We hire out handling machines by the week to packing and assembly plants. We need a belt-driven linear axis for them, supplied bare, because we fit our own servo motors and reducers, sometimes on the left and sometimes on the right. The axes start and stop all day in dry halls, among carton dust and scraps, and come back with worn belts. Our fitters must be able to change a belt without realigning the guides, and to grease the axis without dismantling it. This is a middle-priced product: sturdy, but not a precision stage.

The axis must fit what we own:
- **Reducer:** 50 mm pilot, four M5 on a 65 mm circle, plain 11 mm shaft.
- **Machine bed:** M5 square nuts anywhere along two lines 24 mm apart.
- **Load plates:** M4 holes in two rows 51.5 mm apart, at 0, ±22.5 and ±67.5 mm from the middle; also M4 square nuts on two lines 34 mm apart.
- **Tools on the carriage's flank:** two rows of five M4 holes, 41.5 mm pitch, rows 30 mm apart.
- **Limit and home signals:** 24 V DC, one five-pole M8 connector.

The maker is a linear-motion firm with sawing, turning, milling and assembly in house. Its suppliers cover castings, sheet metal, extrusions, mouldings, forgings, grinding, surface treatment and catalogue parts.

| Target | Value |
|---|---|
| Stroke | 450 mm |
| Payload, lying flat | 50 kg, centre of mass up to 100 mm above the load face |
| Flank tools | 20 kg, centre up to 100 mm out from the flank |
| Thrust at starts and stops | 750 N |
| Speed | 2 m/s |
| Advance per input turn | 130 mm, as our controllers are set |
| End stops | survive 50 kg at 0.5 m/s |
| Size without motor, input on either side | at most 900 × 125 × 90 mm |
| Mass | at most 8 kg |
| Volume | 400 a year |

The designer's answer:

**What the axis has to carry**

750 N on 50 kg gives 15 m/s², so the carriage reaches 2 m/s in 2²/(2 × 15) = 0.13 m. The stroke leaves room to speed up and to brake. With the load's centre 100 mm above a load face at 79 mm, and the belt's cords at about 53 mm, the thrust pitches the carriage with 750 N × 0.125 m = 94 N m. A flank tool rolls it: 200 N × 0.154 m = 31 N m, taking the flank 54 mm from the middle.

At the input, 130 mm a turn is a pitch radius of 20.7 mm, so 750 N needs 15.5 N m. I estimate another 0.6 N m for drag. 2 m/s is 923 rpm.

**Two rails, one of them outside**

One size 15 rail inside an extruded profile takes the pitching: two long runners 95 mm apart see 94/0.095 = 1 kN each, against catalogue ratings of several kN. Roll suits it less. Its ball rows are about 16 mm apart, so 31 N m becomes a couple of 2 kN. Two such rails side by side need 64 mm for the runners alone and nearly 80 mm with walls, and the flank tools would still overhang both.

I put the second rail, size 12, on the front flank, 34 mm off the middle. It brings the roll force down to 0.9 kN over two runners, and the plate that joins these to the carriage is also the tool face.

Two rails in different planes fight each other unless one leads. The side rail is the master and lies on a milled shoulder, which also carries its weight load. The inner rail floats 0.45 mm each way on its screws until the carriage has lined it up. Both seats and the shoulder are milled in one set-up.

The profile is 6063-T6, 58 × 60 mm. At 400 a year, with this many channels, extrusion is the clear choice. Its length is a sum: 454 mm of travel, a 176 mm saddle and two 20 mm buffers make 670 mm. Two 67 mm end blocks bring it to 804 mm.

**The belt as the lid**

A steel band over the top slot would keep dust out best, but it wears, and it is one more thing for a hire fitter to replace. I let the belt do the job. It is 25 mm wide and runs 1.1 mm under the lips of a 20 mm mouth at the pulleys. The lower run returns through a closed passage under the inner rail.

130 mm divides by a 5 mm pitch but not by 3 or 8. I take HTD 5M, polyurethane with steel cords, on 26 teeth. A 10 mm pitch would leave 13 coarse teeth. Pretension is 750 N a run, so the slack run never goes loose and the tight one stays below 1.5 kN.

**Input from either side**

Three coupling jaws are cut on each end of the drive pulley. A separate coupling outside the block would add a second hub and the spider's 11.5 mm to the width; here only the 20.5 mm clamp hub stands out. The jaws measure 29.4 mm across, so 6906 bearings of 30 mm bore pass over them. Each bearing carries 750 N from the pretension, and up to 1.1 kN when the carriage is driven hard close to the drive end.

The spider is rated 16 N m steady and 32 N m peak. The 7075-T6 hub, closed by one M5 screw, should hold about 23 N m on a plain shaft, an estimate to be tested. The idler is turned from the same pulley bar. Flanges 27 mm apart guide the belt at both ends.

The blocks are milled from 6061-T6 and bored through, so both bearing seats are in line. Belt tension presses them on the profile. Two M5 screws low down and two 3 mm dowels at the top hold and locate each one. Covers on O-rings close the three bores not in use.

**Holding the belt's ends**

Each end lies between a toothed plate and a holder, over twelve teeth: 1,500/12 = 125 N a tooth. Six M3 screws stand beside the belt, so no cord is cut. An M4 screw pulls the holder inward to set the tension, with 3 mm of take-up either way.

Leaving the load on that M4 is the simple answer. But every start and stop would swing it by up to 750 N/8.8 mm² = 85 MPa, too near a thread's fatigue limit for hire duty. So two M5 screws then draw the holder's rib against the slider's groove. Two times 7 kN at a friction of 0.15 holds 2.1 kN, above the 1.5 kN worst case.

**Carriage, stops and signals**

A 6061-T6 saddle sits on the inner runners, and its 18 mm tongue rises through the mouth into the slider. The slider is extruded 6063-T6, since it has two nut slots and a groove along its length, and is then milled on the faces that locate. The side plate is milled from bar. The small steel plates are laser cut, and the acetal end caps are milled.

Two polyurethane buffers at each end give about 340 N/mm together. 50 kg at 0.5 m/s carries 6.3 J and squeezes them 6.1 mm, with 2.1 kN. If the drive still pushes 750 N, it becomes 8.7 mm and 2.9 kN. The cap has 11 mm, and I estimate that the block's joint stays shut to 3.4 kN.

Three slot photosensors on the back flank are cut by a bent flag. Three signals and two supply wires fill the five poles. The far limit's lead runs in the lower side slot under a soft cover. The limits conduct while clear, so a broken lead stops the axis.

**Assembly and service**

Nut strips go in first, then the side rail, the slack inner rail, and the saddle with its runners. The side runners, slider and side plate follow. The carriage is run along while the inner rail's screws are tightened next to it. The belt is threaded with the blocks off, the clamps slide in from the profile's ends, and the blocks are screwed on. Then the M4 screws set the tension, the M5 screws lock the clamps, and the caps go on.

A belt change repeats only that last part, so the guides stay as set. Two nipples on the slider's back feed the inner runners through drilled ways. The side runners have ports at their ends.

**Against the brief**

- **Stroke 450 mm:** met, with 454 mm between buffers. The limit sensors sit 237 mm either side of mid-stroke and the flag reaches 12 mm ahead, so the limits trip at 2 × (237 − 12) = 450 mm, with 2 mm left before the buffers. Only 10 mm further in, they would cut the stroke to 430 mm. Our assemblers must set them in their slots with care before delivery.
- **Payload and flank tools:** to be tested. The runner loads above are within the ratings, but a flank tool that takes the full thrust also yaws the carriage: 750 N × 0.154 m = 115 N m, or 0.9 kN on each side runner. The guides' life under these loads, starting and stopping all day, has still to be calculated.
- **Thrust 750 N:** to be tested, for starts and stops only. With the drag the input needs 16.1 N m, just over the spider's steady 16, so this is no rating for hot continuous duty. Hire axes reverse that torque all day, so the spider's supplier must approve it for this, or we need a stronger spider. The belt supplier must confirm 1.5 kN.
- **Speed 2 m/s:** to be tested.
- **Advance:** met, 26 × 5 = 130 mm.
- **End stops:** to be tested. The buffers take the energy, but with the load's centre 100 mm up the hit pitches the carriage with 2.1 kN × 0.14 m = 290 N m, or 3 kN on each inner runner if the side rail takes none. The inner rail's M3 screws and the joint between saddle and slider are then the weak spots. Both must be worked out before release, also with the drive pushing. If they fall short, the joint needs larger or more screws, and the inner rail, whose holes are all in use and take only M3, must give way to one with larger or more holes. The buffers do not stop a load at 2 m/s, and the limits trip only 2 mm earlier, while braking from that speed takes 0.13 m. The host's controller must slow the carriage well before them. Should it fail to, the load arrives with 50 × 2²/2 = 100 J, or with up to 750 N × 0.454 m = 340 J if a fault drives it on from one end to the other, so the host machine also needs a guard around the axis, strong enough to hold a load that tears loose.
- **Size:** met without the spacer: 804 × 98.5 × 79 mm with the hub in front, 112 mm wide with it at the back. A 33 mm spacer at the back makes that 124.5 mm, so the 125 mm hold only if the reducer's shaft allows one so short.
- **Mass:** to be weighed. I estimate 7.2 kg, and 7.5 kg with about 0.3 kg of aluminium spacer.
- **Reducer:** missed as a direct fit. Pilot, bolt circle and bore match, but the hub stands 20.5 mm out of the block, so the reducer needs a spacer housing, which the axis doesn't include. We must add one to suit the reducer's shaft before release, at most 33 mm long, so that the axis stays within 54 + 37.5 + 33 = 124.5 mm of width with the input at the back. The shaft's length is still to be checked with the buyer, and sets the spacer's: if it is over 33 mm, it runs into the spider; if it is under 33 − 8.5 = 24.5 mm, the spacer must be shorter too, or the shaft won't fill the 12 mm that the hub clamps. The spacer's wall also needs an opening for the key of the hub's screw.
- **Bed, load, flank and signal interfaces:** met in size. The bed slots are 24 mm apart, the load holes sit at 0, ±22.5 and ±67.5 mm in rows 2 × 25.75 = 51.5 mm apart, and the load slots are 34 mm apart. The flank has two rows of five holes at 41.5 mm pitch, 57 − 27 = 30 mm apart. One five-pole M8 carries the three 24 V signals; they are NPN, and we must ask the buyer whether his inputs take that. Nuts enter the bed slots through notches under the blocks. The lower row of flank holes has 8 mm of thread and opens behind, so long screws could reach the runners; the instructions must keep them less than 8 + 3 = 11 mm deep there. The M8 thread ends 55 mm from the drive block, which suits an angled plug.
- **Belt change and greasing:** provided for in the layout; to be tested by a fitter.
- **Dust:** to be tested. The belt covers the mouth, but fine dust can pass beside it, and the side rail lies open, with only its runners' wipers to clean it.
- **Volume:** not shown. The processes suit 400 a year, but their hours must be set against our shop's capacity.
- **Cost:** not costed, so the middle price stays open until parts and labour are priced.

design.py (build123d, millimetres) builds the pieces and their assembly, and ends with product, the parts list, where each made piece names the folder of its shop programs. Its other words: bodies: what moves as one, the first standing still; joins: how the copies of a body hold; joints: a tree, each at 0 in the pose drawn; flexible: thin and springy; stops: copies that meet at the end of a range; couples: gears, screws, belts and cables; cables: drawn only; order: each copy with the way it comes from, and how far; show: about six seconds of the product at work; hosted: borne by the machine named in part_of; part_of: the larger machine; carries: the load of its use; yearly: how many are made in a year; spec: the ratings, loads, sizes and flows of such a product; tools: tool points with their payload. Part 1 of 2:

FILE: design.py
"""Belt-driven linear module with a side guide rail: size 60, stroke 450 (454 between its buffers), 130 mm a turn, sold without a motor."""

import math

from build123d import *


# ---------------------------------------------------------------- sizes

PITCH = {3: 0.5, 4: 0.7, 5: 0.8}  # metric coarse threads
CORE = {3: 2.5, 4: 3.3, 5: 4.2}  # tap drills
CLEAR = {3: 3.4, 4: 4.5, 5: 5.5}  # clearance drills
COUNTERBORE = {3: 6, 4: 7.5, 5: 9.5}
LEAD_IN, EDGE_BREAK = 0.5, 0.3
REAM_STOCK, REAM_ROOM = 0.2, 0.8  # a reamed hole is drilled so much smaller and deeper

# Profile
LENGTH, WIDTH, HEIGHT = 670, 58, 60
TOP_RADIUS, FOOT_RADIUS, DIE_RADIUS = 2, 1, 0.4
MOUTH_W, RECESS_W, RECESS_DEPTH = 20, 33, 1
LIP_Z = 57.4  # underside of the lips; nothing in the profile touches the belt
ROOM_W, ROOM_FLOOR, ROOM_SHOULDER_Z, ROOM_CHAMFER = 44, 20.5, 48, 2  # room for the inner runners and the belt clamps
RETURN_W, RETURN_Z = 40, (9.3, 17.3)  # passage of the belt's lower run
SEAT_W, SEAT_Z = 19, 25  # seat of the inner rail, the follower: it floats 0.45 each way on its screws until the carriage has lined it up
SIDE_SEAT_H, SIDE_RAIL_Z = 1, 36.5
DATUM_OUT, DATUM_T = 1.5, 2  # the side rail is the master and lies on this shoulder, milled in one set-up with both seats
RAIL_SLOT = (3.4, 1.5, 6.4, 3.8)  # T-slots: opening, lip, width, depth; this one takes a nut strip
SENSOR_SLOT, SENSOR_SLOT_Z = (3.4, 1.5, 5.8, 3.5), 44.7  # for ISO 4032 M3 nuts
SIDE_SLOT, SIDE_SLOT_Z = (6.2, 1.8, 10.5, 4.2), 16.7  # for slot-6 T-nuts
BASE_SLOT, BASE_SLOT_PITCH = (5.3, 2, 8.5, 4.5), 24  # for DIN 557 M5 square nuts
TIE_Y, TIE_Z, TIE_L, TIE_THREAD, TIE_CBORE = 24, 6, 75, 16, 5  # the M5 screws of the end blocks
DOWEL_Y, DOWEL_Z, DOWEL_D, DOWEL_L, DOWEL_HOLE = 24.5, 54.5, 3, 16, 8.5  # in the middle of the solid top corners, 1.5 d from each face
DOWEL_FIT = 0.02  # under size in the piece that keeps the dowel, over size in the other

# End blocks
BLOCK_L, BLOCK_W, BLOCK_H, BLOCK_CHAMFER = 67, 75, 69, 4
AXIS_OUT, AXIS_Z = 37, BLOCK_H / 2  # pulley axis, from the profile's end and from the base
PULLEY_X = LENGTH / 2 + AXIS_OUT
PILOT_D, PILOT_DEPTH, MOTOR_PCD, MOTOR_THREAD = 50, 6, 65, 8  # motor face: pilot 50 H7, 4 x M5
PASSAGE_W, PASSAGE_H, PASSAGE_OFFSET, PASSAGE_DEPTH = 33, 10.5, 17.75, 34  # belt passages
NOTCH_DEPTH, NOTCH_H, NOTCH_Y = 4, 6, 24
ENTRY_W, ENTRY_H, ENTRY_L = 8.3, 6.3, 18  # lets nuts into the base slots; just inside their floor and walls, so that a nut meets no step
BUFFER_D, BUFFER_L, BUFFER_STUD, BUFFER_THREAD, BUFFER_Y, BUFFER_Z = 12, 20, 6, 7.5, 14, 39.5
COVER_D, COVER_T, COVER_RADIUS = 55, 2, 1.5
COVER_SPIGOT, COVER_HOLLOW, COVER_PLAY = 5, 44, 0.1
PRY_D, PRY_H = 20, 1  # notch under the cover's rim for a screwdriver
PRY_X = (PILOT_D + PRY_D) / 2 + COVER_PLAY
CORD, CORD_SQUEEZED, COVER_RING_D, RING_GROOVE_W = 1.5, 1.2, 47.5, 2  # O-rings, squeezed 20%

# Bearings (bore, outside, width, inner ring) and DIN 472 circlips (groove, groove width, thickness, rim)
BEARING_6906, CLIP_47 = (30, 47, 9, 35.2), (49.5, 1.85, 1.75, 4.4)
JOURNAL_D = BEARING_6906[0] + 0.01  # k6: the ring that turns sits tight
BEARING_Y = 16.5  # their inner faces
CLIP_Y = BEARING_Y + BEARING_6906[2]

# Belt HTD 5M and pulleys
BELT_PITCH, BELT_W, BELT_BACK, BELT_TOOTH_H, BELT_TOOTH_R, BELT_CORD = 5, 25, 1.7, 2.1, 1.45, 0.57
TEETH = 26
LEAD = TEETH * BELT_PITCH
PITCH_R = LEAD / (2 * math.pi)
PULLEY_R = PITCH_R - BELT_CORD
BELT_LAND_Z = AXIS_Z + PULLEY_R
TOOTH_GAP_R, TOOTH_GAP_DEPTH, TOOTH_TIP_R = 1.6, 2.2, 0.45  # HTD 5M groove
PULLEY_W, PULLEY_L = 27, 52
FLANGE_D, FLANGE_T, FLANGE_FLARE, FLANGE_HUB_D, FLANGE_PLAY = 45, 1.5, (2, 0.5), 34.5, 0.05
IDLER_BORE = 20

# Jaw coupling
JAWS, JAW_ANGLE, JAW_L, JAW_ROOT_D, JAW_D, JAW_AT = 3, 40, 10.5, 16, 29.4, 150
HUB_D, HUB_L, HUB_BORE = 30, 20.5, 11  # bore 11 H7 for the reducer's plain shaft
SLIT_W, SLIT_DEPTH, SLIT_PAST, SLIT_SAW_D = 0.8, 12, 11.5, 40
SLIT_SAW_X = math.sqrt(SLIT_DEPTH * (SLIT_SAW_D - SLIT_DEPTH)) - SLIT_PAST  # where the saw stops
# The hub's screw is an M5, class 12.9, drawn to 9 N m (10 kN): at a friction of 0.12 the clamp holds 23 N m without play, against 15.5 rated.
HUB_SCREW_R, HUB_SCREW_Z, HUB_SCREW_SEAT, HUB_SCREW_L = 9.1, 5.6, 4.3, 14
HUB_CLEAR, HUB_CBORE = 5.3, 9  # ISO 273 fine; the head has 0.5 of play, the shank 0.3, and 0.8 of wall stays to the bore
SPIDER_T, SPIDER_BORE, SPIDER_SQUEEZE = BLOCK_W / 2 - PULLEY_L / 2, 8, 0.3  # squeeze in degrees a flank

# Guides: rail (width, height, hole pitch, holes), runner (width, height over the seat, gap, body, length, hole square, thread)
RAIL_L = 662
RAIL_15, RUNNER_15 = (15, 10, 40, 17), (32, 16, 4, 43.4, 58.8, 25, 4)  # MGN15H
RAIL_12, RUNNER_12 = (12, 8, 25, 26), (27, 13, 3, 32.4, 45.4, 20, 3.5)  # size 12 long, as MGN12H
RACE_R, RACE_DROP, RACE_OUT, GUIDE_PLAY = 1.4, 2.8, 0.4, 0.03
RAIL_CBORE, RAIL_STRIP_T, RAIL_STRIP_SKIRT = 4.5, 0.2, 1.2
SIDE_RUNNER_X = 62.5
INNER_RUNNER_X, RUNNER_PORT = 47.5, 25
STRIP_W, STRIP_T = 6, 3  # nut strips

# Carriage
CARRIAGE_X = -4
LOAD_Z, SLIDER_L, SLIDER_W, SLIDER_H, SLIDER_CHAMFER = 79, 180, 60, 18, 0.7
SLIDER_Z = LOAD_Z - SLIDER_H
SLIDER_SLOT, SLIDER_SLOT_PITCH = (5, 2.5, 8, 4), 34  # for DIN 562 M4 square nuts
SLIDER_RECESS = (19, 0.7)
LOAD_HOLES_X, LOAD_HOLES_Y, LOAD_THREAD = (-67.5, -22.5, 0, 22.5, 67.5), 25.75, 8
CROSS_Z = 67.5  # height of all screws across the slider but the flag's
SADDLE_Z = SEAT_Z + RUNNER_15[1]
SADDLE_L, SADDLE_W, SADDLE_FLANGE, SADDLE_GRIP = 176, 40, 6.5, 3
APRON_T, APRON_H, APRON_NOTCH = 8, 8, (17, 3)  # the saddle's ends straddle the rail and meet the buffers full face
SADDLE_LIP, SADDLE_LIP_L, SADDLE_PLAY = 1.5, 126, 0.2  # the runners lie against the back lip
TONGUE_L, TONGUE_W, TONGUE_TOP, TONGUE_PLAY = 84, 18, 71.6, 0.04
NECK_L, NECK_TOP = 51, 57.5  # the belt clamps reach under the tongue's ends
TONGUE_SCREWS_X, TONGUE_CBORE = (-37, -16, 16, 37), 4.5
PIN_D, PIN_L, PIN_OUT, PLATE_PIN_X = 4, 10, 3, 45  # dowels
PIN_SEAT, PIN_SOCKET = PIN_L - PIN_OUT + 0.5, PIN_OUT + 0.5
GREASE_X, GREASE_Y, GREASE_Z = INNER_RUNNER_X - RUNNER_PORT, 5.5, 64.5
GREASE_D, GREASE_DEPTH, GREASE_RISE, NIPPLE_THREAD = 3.4, 6, 23, 7
GREASE_RING_D, CAP_DROP = 3, 0.1  # the runners' end caps lie so much under their top
GREASE_SEAT = (GREASE_RING_D + 2 * CORD, CORD_SQUEEZED - CAP_DROP)
CAP_T, CAP_CHAMFER, CAP_SCREWS_Y, CAP_SCREW_Z = 7, 1, (-25.75, 0, 25.75), 74.5
CAP_NOTCH = (10, 6.4)  # its floor lies just above that of the slider's slot, so that a nut meets no step
CAP_CBORE, CAP_THREAD, CAP_CORNER = 3.2, 8, 1.7
PLATE_T, PLATE_H, PLATE_CHAMFER, PLATE_WEB, PLATE_STEP, PLATE_FOOT = 24, 58, 16, 8, 5, 3.5
PLATE_Z, PLATE_STEP_Z, PLATE_WEB_Z = LOAD_Z - PLATE_H, 61.5, 50.5
PLATE_SCREWS_X, PLATE_GRIP, PLATE_THREAD = (-60, -30, 30, 60), 8, 14
PLATE_HOLE_PITCH, PLATE_HOLES_Z, PLATE_HOLE_THREAD = 41.5, (27, 57), 10  # depth
SIDE_SEAT_Y = WIDTH / 2 + SIDE_SEAT_H
PAD_L, PAD_CORNER, PAD_GRIP, PAD_Y = 31, 3.5, 5, SIDE_SEAT_Y + RUNNER_12[1] - SLIDER_W / 2  # seats of the side runners

# Belt clamps: each grips almost as many teeth as a pulley drives, over the belt's whole width, with its screws beside the belt
CLAMP_TEETH, CLAMP_X, CLAMP_W, CLAMP_T, CLAMP_EAR = 12, 31.5, 38, 5.3, 2.8
CLAMP_L, CLAMP_PLAY = CLAMP_TEETH * BELT_PITCH, 0.1  # it slides with this play between the saddle and the roof of the slider's groove
CLAMP_Z = SADDLE_Z + SADDLE_FLANGE + CLAMP_PLAY
CLAMP_LAND_Z = CLAMP_Z + CLAMP_T
BELT_FALL = BELT_LAND_Z - CLAMP_LAND_Z  # from the pulleys to the clamps, so that these pass under the profile's lips
CLAMP_SCREW_PITCH, CLAMP_SCREW_Y, COUNTERSINK = 22, 15.3, (6.72, 0.1)  # ISO 10642 M3, sunk so far
CHANNEL_W, BELT_SQUEEZE = 25.6, 0.1  # the holder's cheeks close on the plate's ears with the belt squeezed so much
CHANNEL_H, TEETH_W = CLAMP_T - CLAMP_EAR + BELT_BACK - BELT_SQUEEZE, CHANNEL_W - CLAMP_PLAY
HOLDER_Z, HOLDER_T = CLAMP_Z + CLAMP_EAR, 6.2
HOOK_T, HOOK_H = 3, CLAMP_EAR + HOLDER_T - CLAMP_T  # the toothed plate's upstand, which the holder pushes
TAKE_UP = 3  # each clamp can go so far either way
RIB_X, RIB_L, RIB_TOP, RIB_LEAD_IN = TONGUE_L / 2 + TAKE_UP, 38, TONGUE_TOP - CLAMP_PLAY, 1
TENSION_Z, TENSION_L, TENSION_THREAD = 61, 50, 14
# The tension screw only sets the 750 N pretension. Two M5 lock screws, 7 kN each, then draw the holder against the slider: 2.1 kN of friction take the thrust.
LOCK_X, LOCK_PITCH, LOCK_L, LOCK_SLOT = 65, 26, 35, (12, 6.6)  # on the slider's back
LOCK_PLATE, LOCK_PLATE_T, LOCK_PLATE_CORNER = (44, 11), 2.66, 2

# Sensors, flag and socket
SENSORS_X = (-237, -207.5, 237)  # limit, home, limit; the limits trip 2 before the buffers, which gives the stroke of 450
SENSOR_EARS, SENSOR_EAR_T, SENSOR_OUT, SENSOR_TOP, SENSOR_DOWN = 12.5, 3.5, 11.5, 12.8, 13
PRONG, FORK_GAP, FORK_DEPTH = 3.25, 4, 7
FORK_Y = WIDTH / 2 + SENSOR_OUT - PRONG - FORK_GAP / 2
SHEET_T, BEND_R = 1.52, 1.2
FLAG_L, FLAG_TOP, FLAG_CORNER = 24, 5, 1.5  # keeps a limit dark until the carriage is hard against its end
FLAG_SCREW_X, FLAG_SCREW_Z, FLAG_THREAD, BLADE_STEP_Z, BLADE_TIP_Z = 5.5, 69.5, 6.5, 61, 52.5
SOCKET_BACK, SOCKET_Z, SOCKET_D, SOCKET_L, SOCKET_THREAD = -250, 7, 10, 22, 8
P_CLIP_W, P_CLIP_T = 9, 0.5
SOCKET_Y = P_CLIP_T + SOCKET_D / 2
SLOT_COVER_X, SLOT_COVER_T, SLOT_COVER_BARB = (-135, 175), 0.7, 0.4  # keeps the far limit's lead in the side slot
LEAD_D = 2.2

TRAVEL = LENGTH / 2 - BUFFER_L - SADDLE_L / 2  # from mid-stroke to the buffers
THRUST, PAYLOAD = 750, 50
BELT_ENDS = CARRIAGE_X - CLAMP_X, CARRIAGE_X + CLAMP_X
FIRST_RUN = BELT_ENDS[0] + PULLEY_X  # from the belt's first end to the drive pulley
IDLER_WRAP = FIRST_RUN + LEAD / 2 + 2 * PULLEY_X  # and on to the idler
PULLEY_TURN, IDLER_TURN = (start + 360 * (-run % BELT_PITCH) / LEAD for start, run in ((90, FIRST_RUN), (-90, IDLER_WRAP)))  # their grooves mesh with the belt's teeth
JAW_PHASE = round(JAW_AT - PULLEY_TURN)

ON = (Align.CENTER, Align.CENTER, Align.MIN)
UNDER = (Align.CENTER, Align.CENTER, Align.MAX)
UPRIGHT = (Align.CENTER, Align.MIN)
FRONT, BACK, LEFT, RIGHT, DOWN = (90, 0, 0), (-90, 0, 0), (0, -90, 0), (0, 90, 0), (180, 0, 0)  # where a hole's mouth or a screw's head looks
SIDES = ((-1, FRONT), (1, BACK))
ENDS = ((-1, LEFT), (1, RIGHT))


# ---------------------------------------------------------------- features

def bore(d, depth):
    """A hole from each active location, down its z."""
    Cylinder(d / 2, depth, align=UNDER, mode=Mode.SUBTRACT)


def tap_drill_depth(d, depth):
    return depth + 3 * PITCH[d]


def tapped(d, depth):
    """A blind thread, drilled three pitches deeper."""
    bore(d, depth)
    bore(CORE[d], tap_drill_depth(d, depth))


def lead_in(d, size=LEAD_IN):
    Cone(d / 2, d / 2 + size, size, align=UNDER, mode=Mode.SUBTRACT)


def pilot_drill(d):
    return round(d - REAM_STOCK, 1)


def reamed(d, depth):
    """A blind dowel hole with its lead-in."""
    bore(d, depth)
    bore(pilot_drill(d), depth + REAM_ROOM)
    lead_in(d, EDGE_BREAK)


def t_slot(opening, lip, width, depth):
    """A T-slot that opens upward at the origin."""
    half = [(opening / 2, 1), (opening / 2, -lip), (width / 2, -lip), (width / 2, -lip - depth)]
    with BuildSketch() as slot:
        Polygon(*[(-x, y) for x, y in half], *half[::-1], align=None)
    return slot.sketch


def turned(*points):
    """Revolves a half section of (radius, z) points about z."""
    with BuildSketch(Plane.XZ) as half:
        Polygon(*points, align=None)
    revolve(half.sketch, Axis.Z)


def both_ends(points):
    """A half section given for +z, completed by its mirror image."""
    return [(r, -z) for r, z in points[::-1]] + list(points)


def sharp_corners(sketch):
    """The corners of a section that have no radius yet."""
    lines = sketch.edges().filter_by(GeomType.LINE)
    return [v for v in sketch.vertices() if sum((Vector(v) - line @ t).length < 1e-6 for line in lines for t in (0, 1)) == 2]


def rail_holes(rail):
    *_, pitch, count = rail
    return [(k - (count - 1) / 2) * pitch for k in range(count)]


def runner_holes(runner, centre):
    half = runner[5] / 2
    return [(end * centre + dx, dy) for end in (-1, 1) for dx in (-half, half) for dy in (-half, half)]


def clamp_holes():
    return [(CLAMP_L / 2 + k * CLAMP_SCREW_PITCH, s * CLAMP_SCREW_Y) for s in (-1, 1) for k in (-s, 0, s)]


def lock_holes():
    """From the carriage's middle."""
    return [LOCK_X + e * LOCK_PITCH / 2 for e in (-1, 1)]


def motor_holes():
    """(x, z) in an end block."""
    half = MOTOR_PCD / 2 * math.cos(math.radians(45))
    return [(-AXIS_OUT + i * half, AXIS_Z + j * half) for i, j in ((-1, -1), (1, -1), (1, 1), (-1, 1))]


# ---------------------------------------------------------------- frame

def profile_section(stock=0):
    """The extrusion; stock is what the die leaves on the two rail seats and the datum shoulder."""
    datum_z, narrow = SIDE_RAIL_Z - RAIL_12[0] / 2, ROOM_W / 2 - ROOM_CHAMFER
    room = [(RECESS_W / 2, HEIGHT + 1), (RECESS_W / 2, HEIGHT - RECESS_DEPTH), (MOUTH_W / 2, HEIGHT - RECESS_DEPTH),
            (MOUTH_W / 2, LIP_Z), (narrow, LIP_Z), (narrow, ROOM_SHOULDER_Z + ROOM_CHAMFER),
            (ROOM_W / 2, ROOM_SHOULDER_Z), (ROOM_W / 2, SEAT_Z), (narrow, SEAT_Z - ROOM_CHAMFER),
            (narrow, ROOM_FLOOR), (SEAT_W / 2, ROOM_FLOOR), (SEAT_W / 2, SEAT_Z + stock)]
    with BuildSketch() as section:
        Rectangle(WIDTH, HEIGHT, align=UPRIGHT)
        fillet(section.vertices().group_by(Axis.Y)[-1], TOP_RADIUS)
        fillet(section.vertices().group_by(Axis.Y)[0], FOOT_RADIUS)
        with Locations((-WIDTH / 2, datum_z - DATUM_T)):
            Rectangle(2 * (SIDE_SEAT_H + stock), DATUM_T + RAIL_12[0] - LEAD_IN, align=UPRIGHT)
            Rectangle(2 * (SIDE_SEAT_H + DATUM_OUT), DATUM_T + stock, align=UPRIGHT)  # datum shoulder
        Polygon(*[(-y, z) for y, z in room], *room[::-1], align=None, mode=Mode.SUBTRACT)
        with Locations((0, RETURN_Z[0])):
            RectangleRounded(RETURN_W, RETURN_Z[1] - RETURN_Z[0], 1.5, align=UPRIGHT, mode=Mode.SUBTRACT)
        for slot, places in ((RAIL_SLOT, [((0, SEAT_Z), 0), ((-SIDE_SEAT_Y, SIDE_RAIL_Z), 90)]),
                             (SENSOR_SLOT, [((s * WIDTH / 2, SENSOR_SLOT_Z), -90 * s) for s in (-1, 1)]),
                             (SIDE_SLOT, [((s * WIDTH / 2, SIDE_SLOT_Z), -90 * s) for s in (-1, 1)]),
                             (BASE_SLOT, [((s * BASE_SLOT_PITCH / 2, 0), 180) for s in (-1, 1)])):
            cutter = t_slot(*slot)
            with Locations(*[Location(at, turn) for at, turn in places]):
                add(cutter, mode=Mode.SUBTRACT)
        milled = lambda v: v.X < -SIDE_SEAT_Y + 0.1 and v.Y > datum_z - 0.1 or abs(v.X) <= SEAT_W / 2 + 0.1 and abs(v.Y - SEAT_Z - stock) < 0.1
        fillet([v for v in sharp_corners(section.sketch) if not milled(v)], DIE_RADIUS)
        with Locations((-TIE_Y, TIE_Z), (TIE_Y, TIE_Z)):  # screw ports, at the M5 tap's core size
            Circle(CORE[5] / 2, mode=Mode.SUBTRACT)
    return section.sketch


def make_profile():
    with BuildPart() as profile:
        extrude(Plane.YZ * profile_section(), LENGTH / 2, both=True)
        with Locations(*[Location((e * LENGTH / 2, s * TIE_Y, TIE_Z), out) for e, out in ENDS for s in (-1, 1)]):
            bore(5, TIE_THREAD)
        with Locations(*[Location((e * LENGTH / 2, s * DOWEL_Y, DOWEL_Z), out) for e, out in ENDS for s in (-1, 1)]):
            bore(DOWEL_D + DOWEL_FIT, DOWEL_HOLE + REAM_ROOM)
            lead_in(DOWEL_D + DOWEL_FIT, EDGE_BREAK)
    return profile.part


def block_outline():
    """An end block seen along its bore; x = 0 bears on the profile."""
    return [(0, 0), (0, BLOCK_H), (BLOCK_CHAMFER - BLOCK_L, BLOCK_H), (-BLOCK_L, BLOCK_H - BLOCK_CHAMFER), (-BLOCK_L, 0)]


def end_block(notched):
    seat_d = BEARING_6906[1]
    with BuildPart() as block:
        with BuildSketch(Plane.XZ):
            Polygon(*block_outline(), align=None)
            with Locations((-AXIS_OUT, AXIS_Z)):
                Circle(seat_d / 2, mode=Mode.SUBTRACT)
        extrude(amount=BLOCK_W / 2, both=True)
        for s, out in SIDES:
            with Locations(Location((-AXIS_OUT, s * BLOCK_W / 2, AXIS_Z), out)):
                bore(PILOT_D, PILOT_DEPTH)
                lead_in(PILOT_D)
            with Locations(Location((-AXIS_OUT, s * (BLOCK_W / 2 - PILOT_DEPTH), AXIS_Z), out)):
                lead_in(seat_d)
            with Locations(Location((-AXIS_OUT, s * (CLIP_Y + CLIP_47[1]), AXIS_Z), out)):
                bore(*CLIP_47[:2])
            with Locations(*[Location((x, s * BLOCK_W / 2, z), out) for x, z in motor_holes()]):
                tapped(5, MOTOR_THREAD)
        with BuildSketch(Plane.YZ):
            with Locations((0, AXIS_Z - PASSAGE_OFFSET), (0, AXIS_Z + PASSAGE_OFFSET)):
                SlotOverall(PASSAGE_W, PASSAGE_H)
        extrude(amount=-PASSAGE_DEPTH, mode=Mode.SUBTRACT)
        with Locations(*[Location((-BLOCK_L, s * TIE_Y, TIE_Z), LEFT) for s in (-1, 1)]):
            bore(CLEAR[5], BLOCK_L)
            bore(COUNTERBORE[5], TIE_CBORE)
        with Locations(*[Location((0, s * DOWEL_Y, DOWEL_Z), RIGHT) for s in (-1, 1)]):
            reamed(DOWEL_D - DOWEL_FIT, DOWEL_HOLE)
        with Locations(*[Location((0, s * BUFFER_Y, BUFFER_Z), RIGHT) for s in (-1, 1)]):
            tapped(4, BUFFER_THREAD)
        with BuildSketch():
            with GridLocations(0, BASE_SLOT_PITCH, 1, 2):
                SlotOverall(2 * ENTRY_L, ENTRY_W)
        extrude(amount=ENTRY_H, mode=Mode.SUBTRACT)
        if notched:  # the ends of the sensor slots
            with BuildSketch(Plane.YZ):
                with Locations((-BLOCK_W / 2, SENSOR_SLOT_Z), (BLOCK_W / 2, SENSOR_SLOT_Z)):
                    SlotOverall(BLOCK_W - 2 * NOTCH_Y, NOTCH_H)
            extrude(amount=-NOTCH_DEPTH, mode=Mode.SUBTRACT)
    return block.part


def make_drive_block():
    return end_block(notched=False)


def make_idler_block():
    return end_block(notched=True)


def make_cover():
    """z = 0 lies on the block; an O-ring holds the spigot in the motor pilot, and a screwdriver goes into the notch on +x."""
    r, groove_r = (PILOT_D - COVER_PLAY) / 2, PILOT_D / 2 - CORD_SQUEEZED
    near, far = (RING_GROOVE_W - COVER_SPIGOT) / 2, -(RING_GROOVE_W + COVER_SPIGOT) / 2
    with BuildPart() as cover:
        turned((0, 0), (COVER_HOLLOW / 2, 0), (COVER_HOLLOW / 2, -COVER_SPIGOT), (r - LEAD_IN, -COVER_SPIGOT), (r, LEAD_IN - COVER_SPIGOT),
               (r, far), (groove_r, far), (groove_r, near), (r, near), (r, 0),
               (COVER_D / 2, 0), (COVER_D / 2, COVER_T), (0, COVER_T))
        fillet(cover.edges().group_by(Axis.Z)[-1], COVER_RADIUS)
        with Locations((PRY_X, 0, PRY_H)):
            bore(PRY_D, PRY_H)
    return cover.part


def nut_strip(rail):
    with BuildPart() as strip:
        Box(RAIL_L, STRIP_W, STRIP_T, align=UNDER)
        with Locations(*[(x, 0, 0) for x in rail_holes(rail)]):
            bore(3, STRIP_T)
    return strip.part


def make_inner_nut_strip():
    return nut_strip(RAIL_15)


def make_side_nut_strip():
    return nut_strip(RAIL_12)


# ---------------------------------------------------------------- drive and idler

def jaws_section(outer_d, angle=JAW_ANGLE, root_d=JAW_ROOT_D):
    """Three jaws, the first on +x."""
    with BuildSketch() as jaws:
        with PolarLocations(0, JAWS):
            Polygon((0, 0), *[Vector(outer_d, 0).rotate(Axis.Z, s * angle / 2) for s in (-1, 1)], align=None)
        Circle(outer_d / 2, mode=Mode.INTERSECT)
        Circle(root_d / 2, mode=Mode.SUBTRACT)
    return jaws.sketch


def pulley_bar_section():
    """Timing pulley bar; a tooth stands on +x."""
    with BuildSketch() as section:
        Circle(PULLEY_R)
        with PolarLocations(PULLEY_R, TEETH, start_angle=180 / TEETH):
            SlotOverall(2 * TOOTH_GAP_DEPTH, 2 * TOOTH_GAP_R, mode=Mode.SUBTRACT)
        tips = [v for v in section.vertices() if math.hypot(v.X, v.Y) > PULLEY_R - 0.01 and abs(v.Y) > 0.01]
        fillet(tips, TOOTH_TIP_R)
    return section.sketch


def pulley_body():
    """Toothed in the middle, with a journal at each end."""
    with BuildPart() as pulley:
        extrude(pulley_bar_section(), PULLEY_W / 2, both=True)
        turned(*both_ends([(JOURNAL_D / 2, PULLEY_L / 2 - LEAD_IN), (JAW_D / 2, PULLEY_L / 2), (0, PULLEY_L / 2)]))
    return pulley.part


def make_drive_pulley():
    """Three coupling jaws at each end, so that the motor goes on either side."""
    jaws = jaws_section(JAW_D).rotate(Axis.Z, JAW_PHASE)
    with BuildPart() as pulley:
        add(pulley_body())
        for s in (-1, 1):
            extrude(Plane.XY.offset(s * PULLEY_L / 2) * jaws, JAW_L, dir=(0, 0, s))
    return pulley.part


def make_idler_pulley():
    """Has the drive pulley's teeth, flanges and bearings; each bearing is pressed on from its own side, up to a flange."""
    with BuildPart() as pulley:
        add(pulley_body())
        Hole(IDLER_BORE / 2)
    return pulley.part


def make_pulley_flange():
    """Guides the belt, and spaces the bearing's inner ring from the teeth."""
    r, length = (BEARING_6906[0] + FLANGE_PLAY) / 2, BEARING_Y - PULLEY_W / 2
    with BuildPart() as flange:
        turned((r, LEAD_IN), (r + LEAD_IN, 0), (FLANGE_D / 2 - FLANGE_FLARE[0], 0), (FLANGE_D / 2, FLANGE_FLARE[1]), (FLANGE_D / 2, FLANGE_T),
               (FLANGE_HUB_D / 2, FLANGE_T), (FLANGE_HUB_D / 2, length), (r, length))
    return flange.part


def make_clamp_hub():
    """z = 0 is the root of the jaws, which point down; the slit opens toward +x."""
    with BuildPart() as hub:
        turned((HUB_BORE / 2, 0), (HUB_D / 2, 0), (HUB_D / 2, HUB_L - LEAD_IN), (HUB_D / 2 - LEAD_IN, HUB_L),
               (HUB_BORE / 2 + EDGE_BREAK, HUB_L), (HUB_BORE / 2, HUB_L - EDGE_BREAK))
        extrude(jaws_section(HUB_D).rotate(Axis.Z, 180 / JAWS), JAW_L, dir=(0, 0, -1))
        with BuildSketch(Plane.XZ):
            with Locations((SLIT_SAW_X + HUB_D / 2, HUB_L - SLIT_DEPTH + SLIT_SAW_D / 2)):
                SlotCenterToCenter(HUB_D, SLIT_SAW_D)
        extrude(amount=SLIT_W / 2, both=True, mode=Mode.SUBTRACT)
        with Locations((0, SLIT_W / 2, HUB_L - SLIT_DEPTH)):
            Box(2 * HUB_D, HUB_D, SLIT_W, align=(Align.CENTER, Align.MAX, Align.MIN), mode=Mode.SUBTRACT)
        with Locations(Location((HUB_SCREW_R, -HUB_D / 2, HUB_L - HUB_SCREW_Z), FRONT)):
            bore(HUB_CBORE, HUB_D / 2 - HUB_SCREW_SEAT)
            bore(HUB_CLEAR, HUB_D / 2)
            bore(5, HUB_D)
    return hub.part


# ---------------------------------------------------------------- carriage

def make_saddle():
    """Sits on the inner runners; its tongue rises through the profile's mouth into the slider."""
    top = TONGUE_TOP - SADDLE_Z
    with BuildPart() as saddle:
        Box(SADDLE_L, SADDLE_W, SADDLE_FLANGE, align=ON)
        Box(TONGUE_L, TONGUE_W - TONGUE_PLAY, top, align=ON)
        chamfer(saddle.edges().group_by(Axis.Z)[-1], LEAD_IN)
        with Locations(*[(e * (NECK_L + TONGUE_L) / 2, 0, SADDLE_FLANGE) for e in (-1, 1)]):
            Box(TONGUE_L, TONGUE_W, NECK_TOP - SADDLE_Z - SADDLE_FLANGE, align=ON, mode=Mode.SUBTRACT)
        Box(SADDLE_LIP_L, SADDLE_W, SADDLE_LIP, align=UNDER)
        with Locations((0, -SADDLE_PLAY / 2, 0)):
            Box(SADDLE_LIP_L, RUNNER_15[0] + SADDLE_PLAY, SADDLE_LIP, align=UNDER, mode=Mode.SUBTRACT)
        with GridLocations(SADDLE_L - APRON_T, 0, 2, 1):
            Box(APRON_T, SADDLE_W, APRON_H, align=UNDER)
        with Locations((0, 0, -APRON_H)):
            Box(SADDLE_L, *APRON_NOTCH, align=ON, mode=Mode.SUBTRACT)
        with Locations(*[(x, y, SADDLE_FLANGE) for x, y in runner_holes(RUNNER_15, INNER_RUNNER_X)]):
            bore(CLEAR[3], SADDLE_FLANGE)
            bore(COUNTERBORE[3], SADDLE_FLANGE - SADDLE_GRIP)
        with Locations(*[Location((x, TONGUE_W / 2, CROSS_Z - SADDLE_Z), BACK) for x in TONGUE_SCREWS_X]):
            bore(4, TONGUE_W)
        with Locations(*[Location((e * TONGUE_L / 2, 0, TENSION_Z - SADDLE_Z), out) for e, out in ENDS]):
            tapped(4, TENSION_THREAD)
        with Locations((0, 0, top)):
            reamed(PIN_D - DOWEL_FIT, PIN_SEAT)
        for e in (-1, 1):  # grease ways, from the slider to the runners' ports
            with Locations(Location((e * GREASE_X, TONGUE_W / 2, GREASE_Z - SADDLE_Z), BACK)):
                bore(GREASE_D, GREASE_DEPTH)
            with Locations(Location((e * GREASE_X, GREASE_Y, 0), DOWN)):
                bore(GREASE_D, GREASE_RISE)
                bore(*GREASE_SEAT)
    return saddle.part


def slider_section(stock=0):
    """The extrusion; stock is what the die leaves on the load face, on the side plate's seat and in the groove for the saddle's tongue."""
    cutter, half, c = t_slot(*SLIDER_SLOT), SLIDER_W / 2, SLIDER_CHAMFER
    with BuildSketch() as section:
        Polygon((c - half, 0), (half - c, 0), (half, c), (half, SLIDER_H - c), (half - c - stock, SLIDER_H + stock),
                (c + stock - half, SLIDER_H + stock), (-half - stock, SLIDER_H - c - stock), (-half - stock, c + stock), align=None)
        with Locations((-SLIDER_SLOT_PITCH / 2, SLIDER_H), (SLIDER_SLOT_PITCH / 2, SLIDER_H)):
            add(cutter, mode=Mode.SUBTRACT)
        with Locations((0, SLIDER_H)):
            Rectangle(SLIDER_RECESS[0], 2 * SLIDER_RECESS[1], mode=Mode.SUBTRACT)
        Rectangle(TONGUE_W - 2 * stock, TONGUE_TOP - SLIDER_Z - stock, align=UPRIGHT, mode=Mode.SUBTRACT)
        Polygon((-TONGUE_W / 2 - LEAD_IN, 0), (TONGUE_W / 2 + LEAD_IN, 0), (0, TONGUE_W / 2 + LEAD_IN), align=None, mode=Mode.SUBTRACT)  # lead-in
    return section.sketch


def make_slider():
    z, wall = CROSS_Z - SLIDER_Z, (SLIDER_W - TONGUE_W) / 2
    with BuildPart() as slider:
        extrude(Plane.YZ * slider_section(), SLIDER_L / 2, both=True)
        with Locations(*[(x, s * LOAD_HOLES_Y, SLIDER_H) for x in LOAD_HOLES_X for s in (-1, 1)]):
            tapped(4, LOAD_THREAD)
        with Locations(*[Location((e * SLIDER_L / 2, y, CAP_SCREW_Z - SLIDER_Z), out) for e, out in ENDS for y in CAP_SCREWS_Y]):
            tapped(3, CAP_THREAD)
        with Locations(*[Location((x, -SLIDER_W / 2, z), FRONT) for x in PLATE_SCREWS_X]):
            tapped(4, PLATE_THREAD)
        with Locations(*[Location((e * PLATE_PIN_X, -SLIDER_W / 2, z), FRONT) for e in (-1, 1)]):
            reamed(PIN_D - DOWEL_FIT, PIN_SEAT)
        with Locations(*[Location((x, SLIDER_W / 2, z), BACK) for x in TONGUE_SCREWS_X]):
            bore(CLEAR[4], wall)
            bore(COUNTERBORE[4], TONGUE_CBORE)
        with BuildSketch(Plane.XZ.offset(-SLIDER_W / 2)):
            with Locations(*[(e * x, z) for e in (-1, 1) for x in lock_holes()]):
                SlotOverall(*LOCK_SLOT)
        extrude(amount=wall, mode=Mode.SUBTRACT)
        with Locations(*[Location((e * GREASE_X, SLIDER_W / 2, GREASE_Z - SLIDER_Z), BACK) for e in (-1, 1)]):
            bore(4, NIPPLE_THREAD)
            bore(CORE[4], wall)
        with Locations(*[Location((e * FLAG_SCREW_X, SLIDER_W / 2, FLAG_SCREW_Z - SLIDER_Z), BACK) for e in (-1, 1)]):
            tapped(3, FLAG_THREAD)
        with Locations(Location((0, 0, TONGUE_TOP - SLIDER_Z), DOWN)):
            reamed(PIN_D + DOWEL_FIT, PIN_SOCKET)
    return slider.part


def cap_outline():
    """Anticlockwise; (x, y, radius) is an inside corner."""
    half, inner, outer = SLIDER_W / 2, (SLIDER_SLOT_PITCH - CAP_NOTCH[0]) / 2, (SLIDER_SLOT_PITCH + CAP_NOTCH[0]) / 2
    floor, (recess_w, step) = SLIDER_H - CAP_NOTCH[1], SLIDER_RECESS
    side = [(half - CAP_CHAMFER, 0), (half, CAP_CHAMFER), (half, SLIDER_H - CAP_CHAMFER), (half - CAP_CHAMFER, SLIDER_H), (outer, SLIDER_H),
            (outer, floor, CAP_CORNER), (inner, floor, CAP_CORNER), (inner, SLIDER_H),
            ((recess_w + step) / 2, SLIDER_H), ((recess_w - step) / 2, SLIDER_H - step, CAP_CORNER)]
    return side + [(-x, *rest) for x, *rest in side[::-1]]


def make_slider_cap():
    """z = 0 lies on the slider's end; the notches let nuts into its T-slots, and its recess runs on through the cap."""
    with BuildPart() as cap:
        with BuildSketch() as outline:
            Polygon(*[corner[:2] for corner in cap_outline()], align=None)
            inside = [outline.vertices().sort_by_distance(corner[:2])[0] for corner in cap_outline() if len(corner) == 3]
            fillet(inside, CAP_CORNER)  # the cutter's radius
        extrude(amount=CAP_T)
        with Locations(*[(y, CAP_SCREW_Z - SLIDER_Z, CAP_T) for y in CAP_SCREWS_Y]):
            bore(CLEAR[3], CAP_T)
            bore(COUNTERBORE[3], CAP_CBORE)
    return cap.part


def plate_holes():
    return [(k * PLATE_HOLE_PITCH, z - PLATE_Z) for z in PLATE_HOLES_Z for k in range(-2, 3)]


def make_side_plate():
    """y = 0 lies on the slider's flank, z = 0 is the lower edge."""
    step_z, web_z = PLATE_STEP_Z - PLATE_Z, PLATE_WEB_Z - PLATE_Z
    with BuildPart() as plate:
        with BuildSketch(Plane.YZ):
            Polygon((-PLATE_T, 0), (-PAD_Y, 0), (-PAD_Y, web_z), (-PLATE_STEP, web_z), (-PLATE_STEP, step_z), (0, step_z), (0, PLATE_H),
                    (PLATE_CHAMFER - PLATE_T, PLATE_H), (-PLATE_T, PLATE_H - PLATE_CHAMFER), align=None)
        extrude(amount=SLIDER_L / 2, both=True)
        with BuildSketch(Plane.XZ.offset(PAD_Y)):  # relieved beside the runners' seats, down to a rib along the lower edge
            with Locations((0, (PLATE_FOOT + web_z) / 2)), GridLocations(2 * SIDE_RUNNER_X, 0, 3, 1):
                RectangleRounded(2 * SIDE_RUNNER_X - PAD_L, web_z - PLATE_FOOT, PAD_CORNER)
        extrude(amount=PLATE_T - PLATE_WEB - PAD_Y, mode=Mode.SUBTRACT)
        with Locations(*[Location((x, -PLATE_T, CROSS_Z - PLATE_Z), FRONT) for x in PLATE_SCREWS_X]):
            bore(CLEAR[4], PLATE_T)
            bore(COUNTERBORE[4], PLATE_T - PLATE_GRIP)
        with Locations(*[Location((x, -PLATE_T, SIDE_RAIL_Z + dz - PLATE_Z), FRONT) for x, dz in runner_holes(RUNNER_12, SIDE_RUNNER_X)]):
            bore(CLEAR[3], PLATE_T - PAD_Y)
            bore(COUNTERBORE[3], PLATE_T - PAD_Y - PAD_GRIP)
        with Locations(*[Location((x, -PLATE_T, z), FRONT) for x, z in plate_holes()]):
            tapped(4, PLATE_HOLE_THREAD)
        with Locations(*[Location((e * PLATE_PIN_X, 0, CROSS_Z - PLATE_Z), BACK) for e in (-1, 1)]):
            reamed(PIN_D + DOWEL_FIT, PIN_SOCKET)
    return plate.part


def make_toothed_plate():
    """Its grooves take twelve teeth of an HTD 5M belt; z = 0 bears on the belt's lands, and the ears beside it on the holder's cheeks."""
    head_d, sunk = COUNTERSINK
    with BuildPart() as plate:
        with BuildSketch(Plane.XZ):
            Polygon((-HOOK_T, -CLAMP_T), (CLAMP_L, -CLAMP_T), (CLAMP_L, 0), (0, 0), (0, HOOK_H), (-HOOK_T, HOOK_H), align=None)
            with Locations(*[((k + 0.5) * BELT_PITCH, 0) for k in range(CLAMP_TEETH)]):
                SlotOverall(2 * TOOTH_GAP_DEPTH, 2 * TOOTH_GAP_R, rotation=90, mode=Mode.SUBTRACT)
        extrude(amount=TEETH_W / 2, both=True)
        with Locations(((CLAMP_L - HOOK_T) / 2, 0, -CLAMP_T)):
            Box(CLAMP_L + HOOK_T, CLAMP_W, CLAMP_EAR, align=ON)
        with Locations(*[Location((x, y, -CLAMP_T), DOWN) for x, y in clamp_holes()]):
            bore(CLEAR[3], CLAMP_EAR)
            lead_in(CLEAR[3], (head_d - CLEAR[3]) / 2 + sunk)
    return plate.part


def rib_outline():
    """The holder's rib from above, clockwise; its inner end leads into the slider's groove."""
    near, far, half = RIB_X - CLAMP_X, RIB_X + RIB_L - CLAMP_X, (TONGUE_W - TONGUE_PLAY) / 2
    return [(far, half), (far, -half), (near + RIB_LEAD_IN, -half), (near, RIB_LEAD_IN - half), (near, half - RIB_LEAD_IN), (near + RIB_LEAD_IN, half)]


def make_belt_holder():
    """A channel over the belt's back, with a rib that rises into the slider's groove; z = 0 is the underside of its cheeks."""
    with BuildPart() as holder:
        with Locations((CLAMP_L / 2, 0, 0)):
            Box(CLAMP_L, CLAMP_W, HOLDER_T, align=ON)
        with BuildSketch():
            Polygon(*rib_outline()[::-1], align=None)
        extrude(amount=RIB_TOP - HOLDER_Z)
        chamfer(holder.edges().group_by(Axis.Z)[-1], LEAD_IN)
        with Locations((CLAMP_L / 2, 0, 0)):
            Box(CLAMP_L, CHANNEL_W, CHANNEL_H, align=ON, mode=Mode.SUBTRACT)
        with Locations(*[(x, y, HOLDER_T) for x, y in clamp_holes()]):
            bore(3, HOLDER_T)
        with Locations(Location((RIB_X + RIB_L - CLAMP_X, 0, TENSION_Z - HOLDER_Z), RIGHT)):
            bore(CLEAR[4], RIB_L)
        with Locations(*[Location((x - CLAMP_X, TONGUE_W / 2, CROSS_Z - HOLDER_Z), BACK) for x in lock_holes()]):
            bore(5, TONGUE_W)
    return holder.part


def make_lock_plate():
    """Spreads the lock screws' load over the slider's slots, and closes them."""
    with BuildPart() as plate:
        with BuildSketch():
            RectangleRounded(*LOCK_PLATE, LOCK_PLATE_CORNER)
            with GridLocations(LOCK_PITCH, 0, 2, 1):
                Circle(CLEAR[5] / 2, mode=Mode.SUBTRACT)
        extrude(amount=LOCK_PLATE_T)
    return plate.part


def make_flag():
    """y = 0 lies on the slider, z = 0 is the height of its screws; the blade passes through the sensors' forks."""
    out, step, tip = FORK_Y - SLIDER_W / 2, BLADE_STEP_Z - FLAG_SCREW_Z, BLADE_TIP_Z - FLAG_SCREW_Z
    with BuildPart() as flag:
        with BuildSketch(Plane.YZ):
            with BuildLine():
                FilletPolyline((SHEET_T / 2, FLAG_TOP), (SHEET_T / 2, step), (out, step), (out, tip), radius=BEND_R + SHEET_T / 2)
            trace(line_width=SHEET_T)
        extrude(amount=FLAG_L / 2, both=True)
        across = flag.edges().filter_by(Axis.Y).group_by(Axis.Z)
        fillet(across[0] + across[-1], FLAG_CORNER)
        with Locations(*[Location((e * FLAG_SCREW_X, SHEET_T, 0), BACK) for e in (-1, 1)]):
            bore(CLEAR[3], SHEET_T)
    return flag.part


# ---------------------------------------------------------------- bought parts

def cap_screw(d, length):
    """ISO 4762."""
    head_d, key = {3: (5.5, 2.5), 4: (7, 3), 5: (8.5, 4)}[d]
    with BuildPart() as screw:
        turned((0, -length), (0.38 * d, -length), (d / 2, 0.12 * d - length), (d / 2, 0), (head_d / 2, 0), (head_d / 2, 0.9 * d), (0.45 * head_d, d), (0, d))
        with BuildSketch(Plane.XY.offset(d)):
            RegularPolygon(key / 2, 6, major_radius=False)
        extrude(amount=-0.55 * d, mode=Mode.SUBTRACT)
    return screw.part


def make_clamp_screw():
    """ISO 10642 M3 x 8; z = 0 is the top of its head."""
    r = COUNTERSINK[0] / 2
    with BuildPart() as screw:
        turned((0, -8), (1.2, -8), (1.5, -7.7), (1.5, 1.5 - r), (r, 0), (0, 0))
        with BuildSketch():
            RegularPolygon(1, 6, major_radius=False)
        extrude(amount=-1.3, mode=Mode.SUBTRACT)
    return screw.part


def o_ring(d):
    with BuildPart() as ring:
        Torus((d + CORD) / 2, CORD / 2)
    return ring.part


def hex_nut(d, flats, height):
    with BuildPart() as nut:
        with BuildSketch():
            RegularPolygon(flats / 2, 6, major_radius=False)
            Circle(d / 2, mode=Mode.SUBTRACT)
        extrude(amount=height)
    return nut.part


def make_t_nut():
    with BuildPart() as nut:
        Box(10, SIDE_SLOT[2] - 0.7, 3.2, align=UNDER)
        Box(10, SIDE_SLOT[0] - 0.4, 1, align=ON)
        Hole(2)
    return nut.part


def dowel(d, length):
    """ISO 2338."""
    with BuildPart() as pin:
        Cylinder(d / 2, length, align=ON)
        chamfer(pin.edges().filter_by(GeomType.CIRCLE), 0.1 * d)
    return pin.part


def inner_ring(bearing):
    d, _, width, ring_d = bearing
    with BuildPart() as ring:
        Cylinder(ring_d / 2, width, align=ON)
        Hole(d / 2)
    return ring.part


def outer_ring(bearing):
    """With its balls and seals."""
    _, outside, width, ring_d = bearing
    with BuildPart() as ring:
        Cylinder(outside / 2, width, align=ON)
        chamfer(ring.edges().filter_by(GeomType.CIRCLE), 0.3)
        Hole(ring_d / 2 + 0.3)
    return ring.part


def circlip(clip):
    """DIN 472, as it sits in its groove."""
    groove_d, _, thickness, rim = clip
    with BuildPart() as ring:
        with BuildSketch():
            Circle(groove_d / 2)
            Circle(groove_d / 2 - rim, mode=Mode.SUBTRACT)
            with PolarLocations(groove_d / 2 - rim, 2, start_angle=-20, angular_range=80):
                Circle(0.6 * rim)
                Circle(0.28 * rim, mode=Mode.SUBTRACT)
            Rectangle(groove_d, 0.15 * groove_d, align=(Align.MIN, Align.CENTER), mode=Mode.SUBTRACT)
        extrude(amount=thickness)
    return ring.part


def rail_section(rail, play=0):
    width, height, *_ = rail
    with BuildSketch() as section:
        Rectangle(width + 2 * play, height + play, align=UPRIGHT)
        chamfer(section.vertices(), 0.5)
        with Locations(*[(s * (width / 2 + RACE_OUT), height - RACE_DROP) for s in (-1, 1)]):
            Circle(RACE_R - play, mode=Mode.SUBTRACT)
    return section.sketch


def rail_strip_section():
    width, height, *_ = RAIL_12
    with BuildSketch() as strip:
        add(rail_section(RAIL_12))
        with Locations((0, height)):
            Rectangle(2 * width, 2 * RAIL_STRIP_SKIRT, mode=Mode.INTERSECT)
    with BuildSketch() as room:
        Rectangle(width - 2 * RAIL_STRIP_T, height - RAIL_STRIP_T, align=UPRIGHT)
        chamfer(room.vertices(), 0.4)
    return strip.sketch - room.sketch


def guide_rail(rail):
    with BuildPart() as bar:
        extrude(Plane.YZ * (rail_section(rail) - rail_strip_section() if rail is RAIL_12 else rail_section(rail)), RAIL_L / 2, both=True)
        with Locations(*[(x, 0, rail[1]) for x in rail_holes(rail)]):
            bore(3.5, rail[1])
            bore(COUNTERBORE[3], RAIL_CBORE)
    return bar.part


def make_rail_strip():
    """Clips over the side rail's screw holes."""
    with BuildPart() as strip:
        extrude(Plane.YZ * rail_strip_section(), RAIL_L / 2, both=True)
    return strip.part


def return_tubes(rail, runner):
    with BuildSketch() as tubes:
        with Locations(*[(s * (rail[0] + runner[0]) / 4, rail[1] - RACE_DROP + 0.5) for s in (-1, 1)]):
            Circle(RACE_R + 0.4)
    return tubes.sketch


def runner_body(rail, runner):
    """The steel body with its ball rows; z = 0 is the rail's seat."""
    width, height, gap, length, _, square, thread_depth = runner
    with BuildPart() as body:
        with Locations((0, 0, gap)):
            Box(length, width, height - gap, align=ON)
        chamfer(body.edges().filter_by(Axis.X), 0.5)
        extrude(Plane.YZ * rail_section(rail, GUIDE_PLAY), length, both=True, mode=Mode.SUBTRACT)
        extrude(Plane.YZ * return_tubes(rail, runner), length, both=True, mode=Mode.SUBTRACT)
        with Locations((0, 0, height)), GridLocations(square, square, 2, 2):
            bore(3, thread_depth)
    return body.part


def runner_returns(rail, runner):
    """The two end caps with their wipers and grease ports, and the ball return tubes between them."""
    width, height, gap, body, length, *_ = runner
    with BuildPart() as returns:
        with Locations(*[(e * (length + body) / 4, 0, gap) for e in (-1, 1)]):
            Box((length - body) / 2, width - 0.6, height - gap - CAP_DROP, align=ON)
        extrude(Plane.YZ * return_tubes(rail, runner), body / 2, both=True)
        extrude(Plane.YZ * rail_section(rail, GUIDE_PLAY), length, both=True, mode=Mode.SUBTRACT)
        if runner is RUNNER_15:
            with Locations(*[(e * RUNNER_PORT, GREASE_Y, height) for e in (-1, 1)]):
                bore(2, height - rail[1])
        else:
            with Locations(*[Location((e * length / 2, 0, height - 2.5), out) for e, out in ENDS]):
                bore(2, 4)
    return returns.part


def belt_place(s):
    """The place on the belt's land at s along its cords, from the end nearer the drive; local y points to the teeth."""
    for centre, start, begins in ((PULLEY_X, 180, IDLER_WRAP), (-PULLEY_X, 0, FIRST_RUN)):
        if s >= begins or not start:
            turn = min(max(s - begins, 0), LEAD / 2)
            return Location((centre, 0), start + 180 + 360 * turn / LEAD) * Location((s - begins - turn, -PULLEY_R))


def lowered(point):
    """A point of the belt's outline, with the upper run's fall from the pulleys to the clamps."""
    x, y, _ = Vector(point)
    e = 1 if x > CARRIAGE_X else -1
    share = (e * PULLEY_X - x) / (e * (PULLEY_X - CLAMP_X - CLAMP_L) - CARRIAGE_X)
    return Vector(x, y - BELT_FALL * min(max(share, 0), 1) * (y > 0))

def belt_section():
    """The belt's outline: the toothed side from end to end, then its back."""
    first, last = BELT_ENDS
    length, back = 4 * PULLEY_X + LEAD - (last - first), PULLEY_R + BELT_BACK
    flank, edges, here = BELT_TOOTH_H - BELT_TOOTH_R, [], lowered((first, PULLEY_R))
    for k in range(round(length / BELT_PITCH)):
        place = belt_place((k + 0.5) * BELT_PITCH)
        a, b, tip, c, d = (lowered((place * Pos(x, y)).position) for x, y in ((-BELT_TOOTH_R, 0), (-BELT_TOOTH_R, flank), (0, BELT_TOOTH_H), (BELT_TOOTH_R, flank), (BELT_TOOTH_R, 0)))
        edges += [Edge.make_line(here, a), Edge.make_line(a, b), Edge.make_three_point_arc(b, tip, c), Edge.make_line(c, d)]
        here = d
    for run in ([(last, PULLEY_R), (last, back), (last + CLAMP_L, back), (PULLEY_X, back)], [(PULLEY_X, -back), (-PULLEY_X, -back)],
                [(-PULLEY_X, back), (first - CLAMP_L, back), (first, back), (first, PULLEY_R)]):
        edges += [Edge.make_line(lowered(start), lowered(end)) for start, end in zip(run, run[1:])]
    edges.append(Edge.make_line(here, lowered((last, PULLEY_R))))
    edges += [Edge.make_three_point_arc((e * PULLEY_X, back), (e * (PULLEY_X + back), 0), (e * PULLEY_X, -back)) for e in (-1, 1)]
    return Face(Wire(edges))


def make_belt():
    """Open-ended; both ends lie in the carriage's clamps. z = 0 is the pulleys' axis."""
    with BuildPart() as belt:
        add(Solid.extrude(Plane.XZ.offset(BELT_W / 2) * belt_section(), (0, BELT_W, 0)), clean=False)
    return belt.part


def make_spider():
    """Its six lobes are a little wider than the gaps between the jaws."""
    with BuildPart() as spider:
        with BuildSketch():
            Circle(JAW_D / 2)
            Circle(SPIDER_BORE / 2, mode=Mode.SUBTRACT)
        extrude(amount=SPIDER_T)
        for turn in (0, 180 / JAWS):
            extrude(jaws_section(HUB_D + 1, JAW_ANGLE - 2 * SPIDER_SQUEEZE, JAW_ROOT_D - 0.6).rotate(Axis.Z, turn), SPIDER_T, dir=(0, 0, 1), mode=Mode.SUBTRACT)
    return spider.part


def make_buffer():
    with BuildPart() as buffer:
        Cylinder(BUFFER_D / 2, BUFFER_L, align=ON)
        fillet(buffer.edges().group_by(Axis.Z)[-1], 1)
        Cylinder(2, BUFFER_STUD, align=UNDER)
    return buffer.part


def make_grease_nipple():
    with BuildPart() as nipple:
        with BuildSketch():
            RegularPolygon(2.5, 6, major_radius=False)
        extrude(amount=2)
        turned((0, -4.5), (2, -4.5), (2, 2), (1.4, 2.8), (2, 3.8), (1.2, 5), (0, 5))
        Hole(0.6)
    return nipple.part


def make_sensor():
    """y = 0 lies on the profile, z = 0 is the height of its screws; the keyed socket opens downward."""
    with BuildPart() as sensor:
        with BuildSketch(Plane.XZ):
            SlotCenterToCenter(SENSOR_EARS, 6)
            with GridLocations(SENSOR_EARS, 0, 2, 1):
                Circle(1.6, mode=Mode.SUBTRACT)
        extrude(amount=-SENSOR_EAR_T)
        with Locations((0, 0, -SENSOR_DOWN)):
            Box(5.5, SENSOR_OUT, SENSOR_DOWN + SENSOR_TOP - FORK_DEPTH, align=(Align.CENTER, Align.MIN, Align.MIN))
        with Locations(*[(0, FORK_Y - WIDTH / 2 + s * (FORK_GAP + PRONG) / 2, 0) for s in (-1, 1)]):
            Box(PRONG, PRONG, SENSOR_TOP, align=ON)
        chamfer(sensor.edges().group_by(Axis.Z)[-1], 0.4)
        extrude(Plane.XY.offset(-SENSOR_DOWN) * plug_section(), 5, dir=(0, 0, 1), mode=Mode.SUBTRACT)
    return sensor.part


def plug_section(grip=0):
    with BuildSketch() as section:
        with Locations((0, SENSOR_OUT / 2)):
            Rectangle(3.4 + grip, 9)
        chamfer(section.vertices().sort_by_distance((9, 18))[0], 1.2)  # the key
    return section.sketch


def make_sensor_plug():
    with BuildPart() as plug:
        with Locations((0, SENSOR_OUT / 2, 0)):
            Box(5, 10.5, 5, align=UNDER)
        extrude(plug_section(0.05), 4.8, dir=(0, 0, 1))
    return plug.part


def make_socket():
    """M8 x 1 cable connector to IEC 61076-2-104, five poles; its moulded body stands on z = 0 and the leads leave its top."""
    with BuildPart() as socket:
        Cylinder(SOCKET_D / 2, SOCKET_L, align=ON)
        fillet(socket.edges().group_by(Axis.Z)[-1], 1)
        Cylinder(4, SOCKET_THREAD, align=UNDER)
        with Locations(Location((0, 0, -SOCKET_THREAD), DOWN)):
            bore(5.6, 6)
        with Locations((0, 0, 6 - SOCKET_THREAD)), PolarLocations(1.7, 5):
            Cylinder(0.4, 5, align=UNDER)
    return socket.part


def make_p_clip():
    """DIN 3016; y = 0 lies on the profile, and its screw draws the band's two ends together."""
    with BuildPart() as clip:
        with BuildSketch(Plane.YZ):
            with Locations((0, SOCKET_Z)):
                Rectangle(2 * P_CLIP_T, SIDE_SLOT_Z - SOCKET_Z + P_CLIP_W / 2, align=(Align.MIN, Align.MIN))
            with Locations((SOCKET_Y, SOCKET_Z)):
                Circle(SOCKET_Y)
                Circle(SOCKET_D / 2, mode=Mode.SUBTRACT)
        extrude(amount=P_CLIP_W / 2, both=True)
        with Locations(Location((0, 2 * P_CLIP_T, SIDE_SLOT_Z), BACK)):
            bore(4.3, 2 * P_CLIP_T)
    return clip.part


def make_slot_cover():
    """z = 0 lies on the profile; its two barbed legs reach behind the slot's lips."""
    half, lip, t = SIDE_SLOT[0] / 2, SIDE_SLOT[1], SLOT_COVER_T
    side = [(half - t, 0), (half - t, -lip - 1.2), (half - 0.2, -lip - 1.2), (half + SLOT_COVER_BARB, -lip), (half, -lip), (half, 0), (half + 1, 0), (half + 0.5, t)]
    with BuildPart() as cover:
        with BuildSketch(Plane.YZ):
            Polygon(*side, *[(-y, z) for y, z in side[::-1]], align=None)
        extrude(amount=(SLOT_COVER_X[1] - SLOT_COVER_X[0]) / 2, both=True)
    return cover.part


if __name__ == "__main__":
    m3x6, m3x8, m3x10 = (cap_screw(3, length) for length in (6, 8, 10))
    m4x6, m4x20, m4x30, m4x50 = (cap_screw(4, length) for length in (6, 20, 30, TENSION_L))
    m5x14, m5x35, m5x75 = (cap_screw(5, length) for length in (HUB_SCREW_L, LOCK_L, TIE_L))
    m3_nut, clamp_screw = hex_nut(3, 5.5, 2.4), make_clamp_screw()
    cover_ring, grease_ring, lock_plate = o_ring(COVER_RING_D), o_ring(GREASE_RING_D), make_lock_plate()
    block_dowel, pin = dowel(DOWEL_D, DOWEL_L), dowel(PIN_D, PIN_L)
    inner_6906, outer_6906 = inner_ring(BEARING_6906), outer_ring(BEARING_6906)
    clip_47, cover, flange, buffer = circlip(CLIP_47), make_cover(), make_pulley_flange(), make_buffer()
    runner_15, returns_15 = runner_body(RAIL_15, RUNNER_15), runner_returns(RAIL_15, RUNNER_15)
    runner_12, returns_12 = runner_body(RAIL_12, RUNNER_12), runner_returns(RAIL_12, RUNNER_12)
    cap, holder, toothed_plate, nipple = make_slider_cap(), make_belt_holder(), make_toothed_plate(), make_grease_nipple()
    sensor, sensor_plug = make_sensor(), make_sensor_plug()

    blocks = [Location((-LENGTH / 2, 0, 0)), Location((LENGTH / 2, 0, 0), (0, 0, 180))]
    drive, idler = ([Location((e * PULLEY_X, 0, AXIS_Z), out) for _, out in SIDES] for e in (-1, 1))  # each axis, seen from the front and from the back
    coupling = drive[0] * Rot(Z=PULLEY_TURN + JAW_PHASE)
    inner_seat, side_seat = Location((0, 0, SEAT_Z)), Location((0, -SIDE_SEAT_Y, SIDE_RAIL_Z), FRONT)
    carriage = Location((CARRIAGE_X, 0, 0))
    halves = [carriage * Rot(Z=180), carriage]
    inner_runners = [carriage * inner_seat * Pos(X=e * INNER_RUNNER_X) for e in (-1, 1)]
    side_runners = [carriage * side_seat * Pos(X=e * SIDE_RUNNER_X) for e in (-1, 1)]
    cap_faces = [half * Plane.YZ.offset(SLIDER_L / 2).location * Pos(Y=SLIDER_Z) for half in halves]
    sensor_ears = [Location((x + s * SENSOR_EARS / 2, WIDTH / 2, SENSOR_SLOT_Z), BACK) for x in SENSORS_X for s in (-1, 1)]
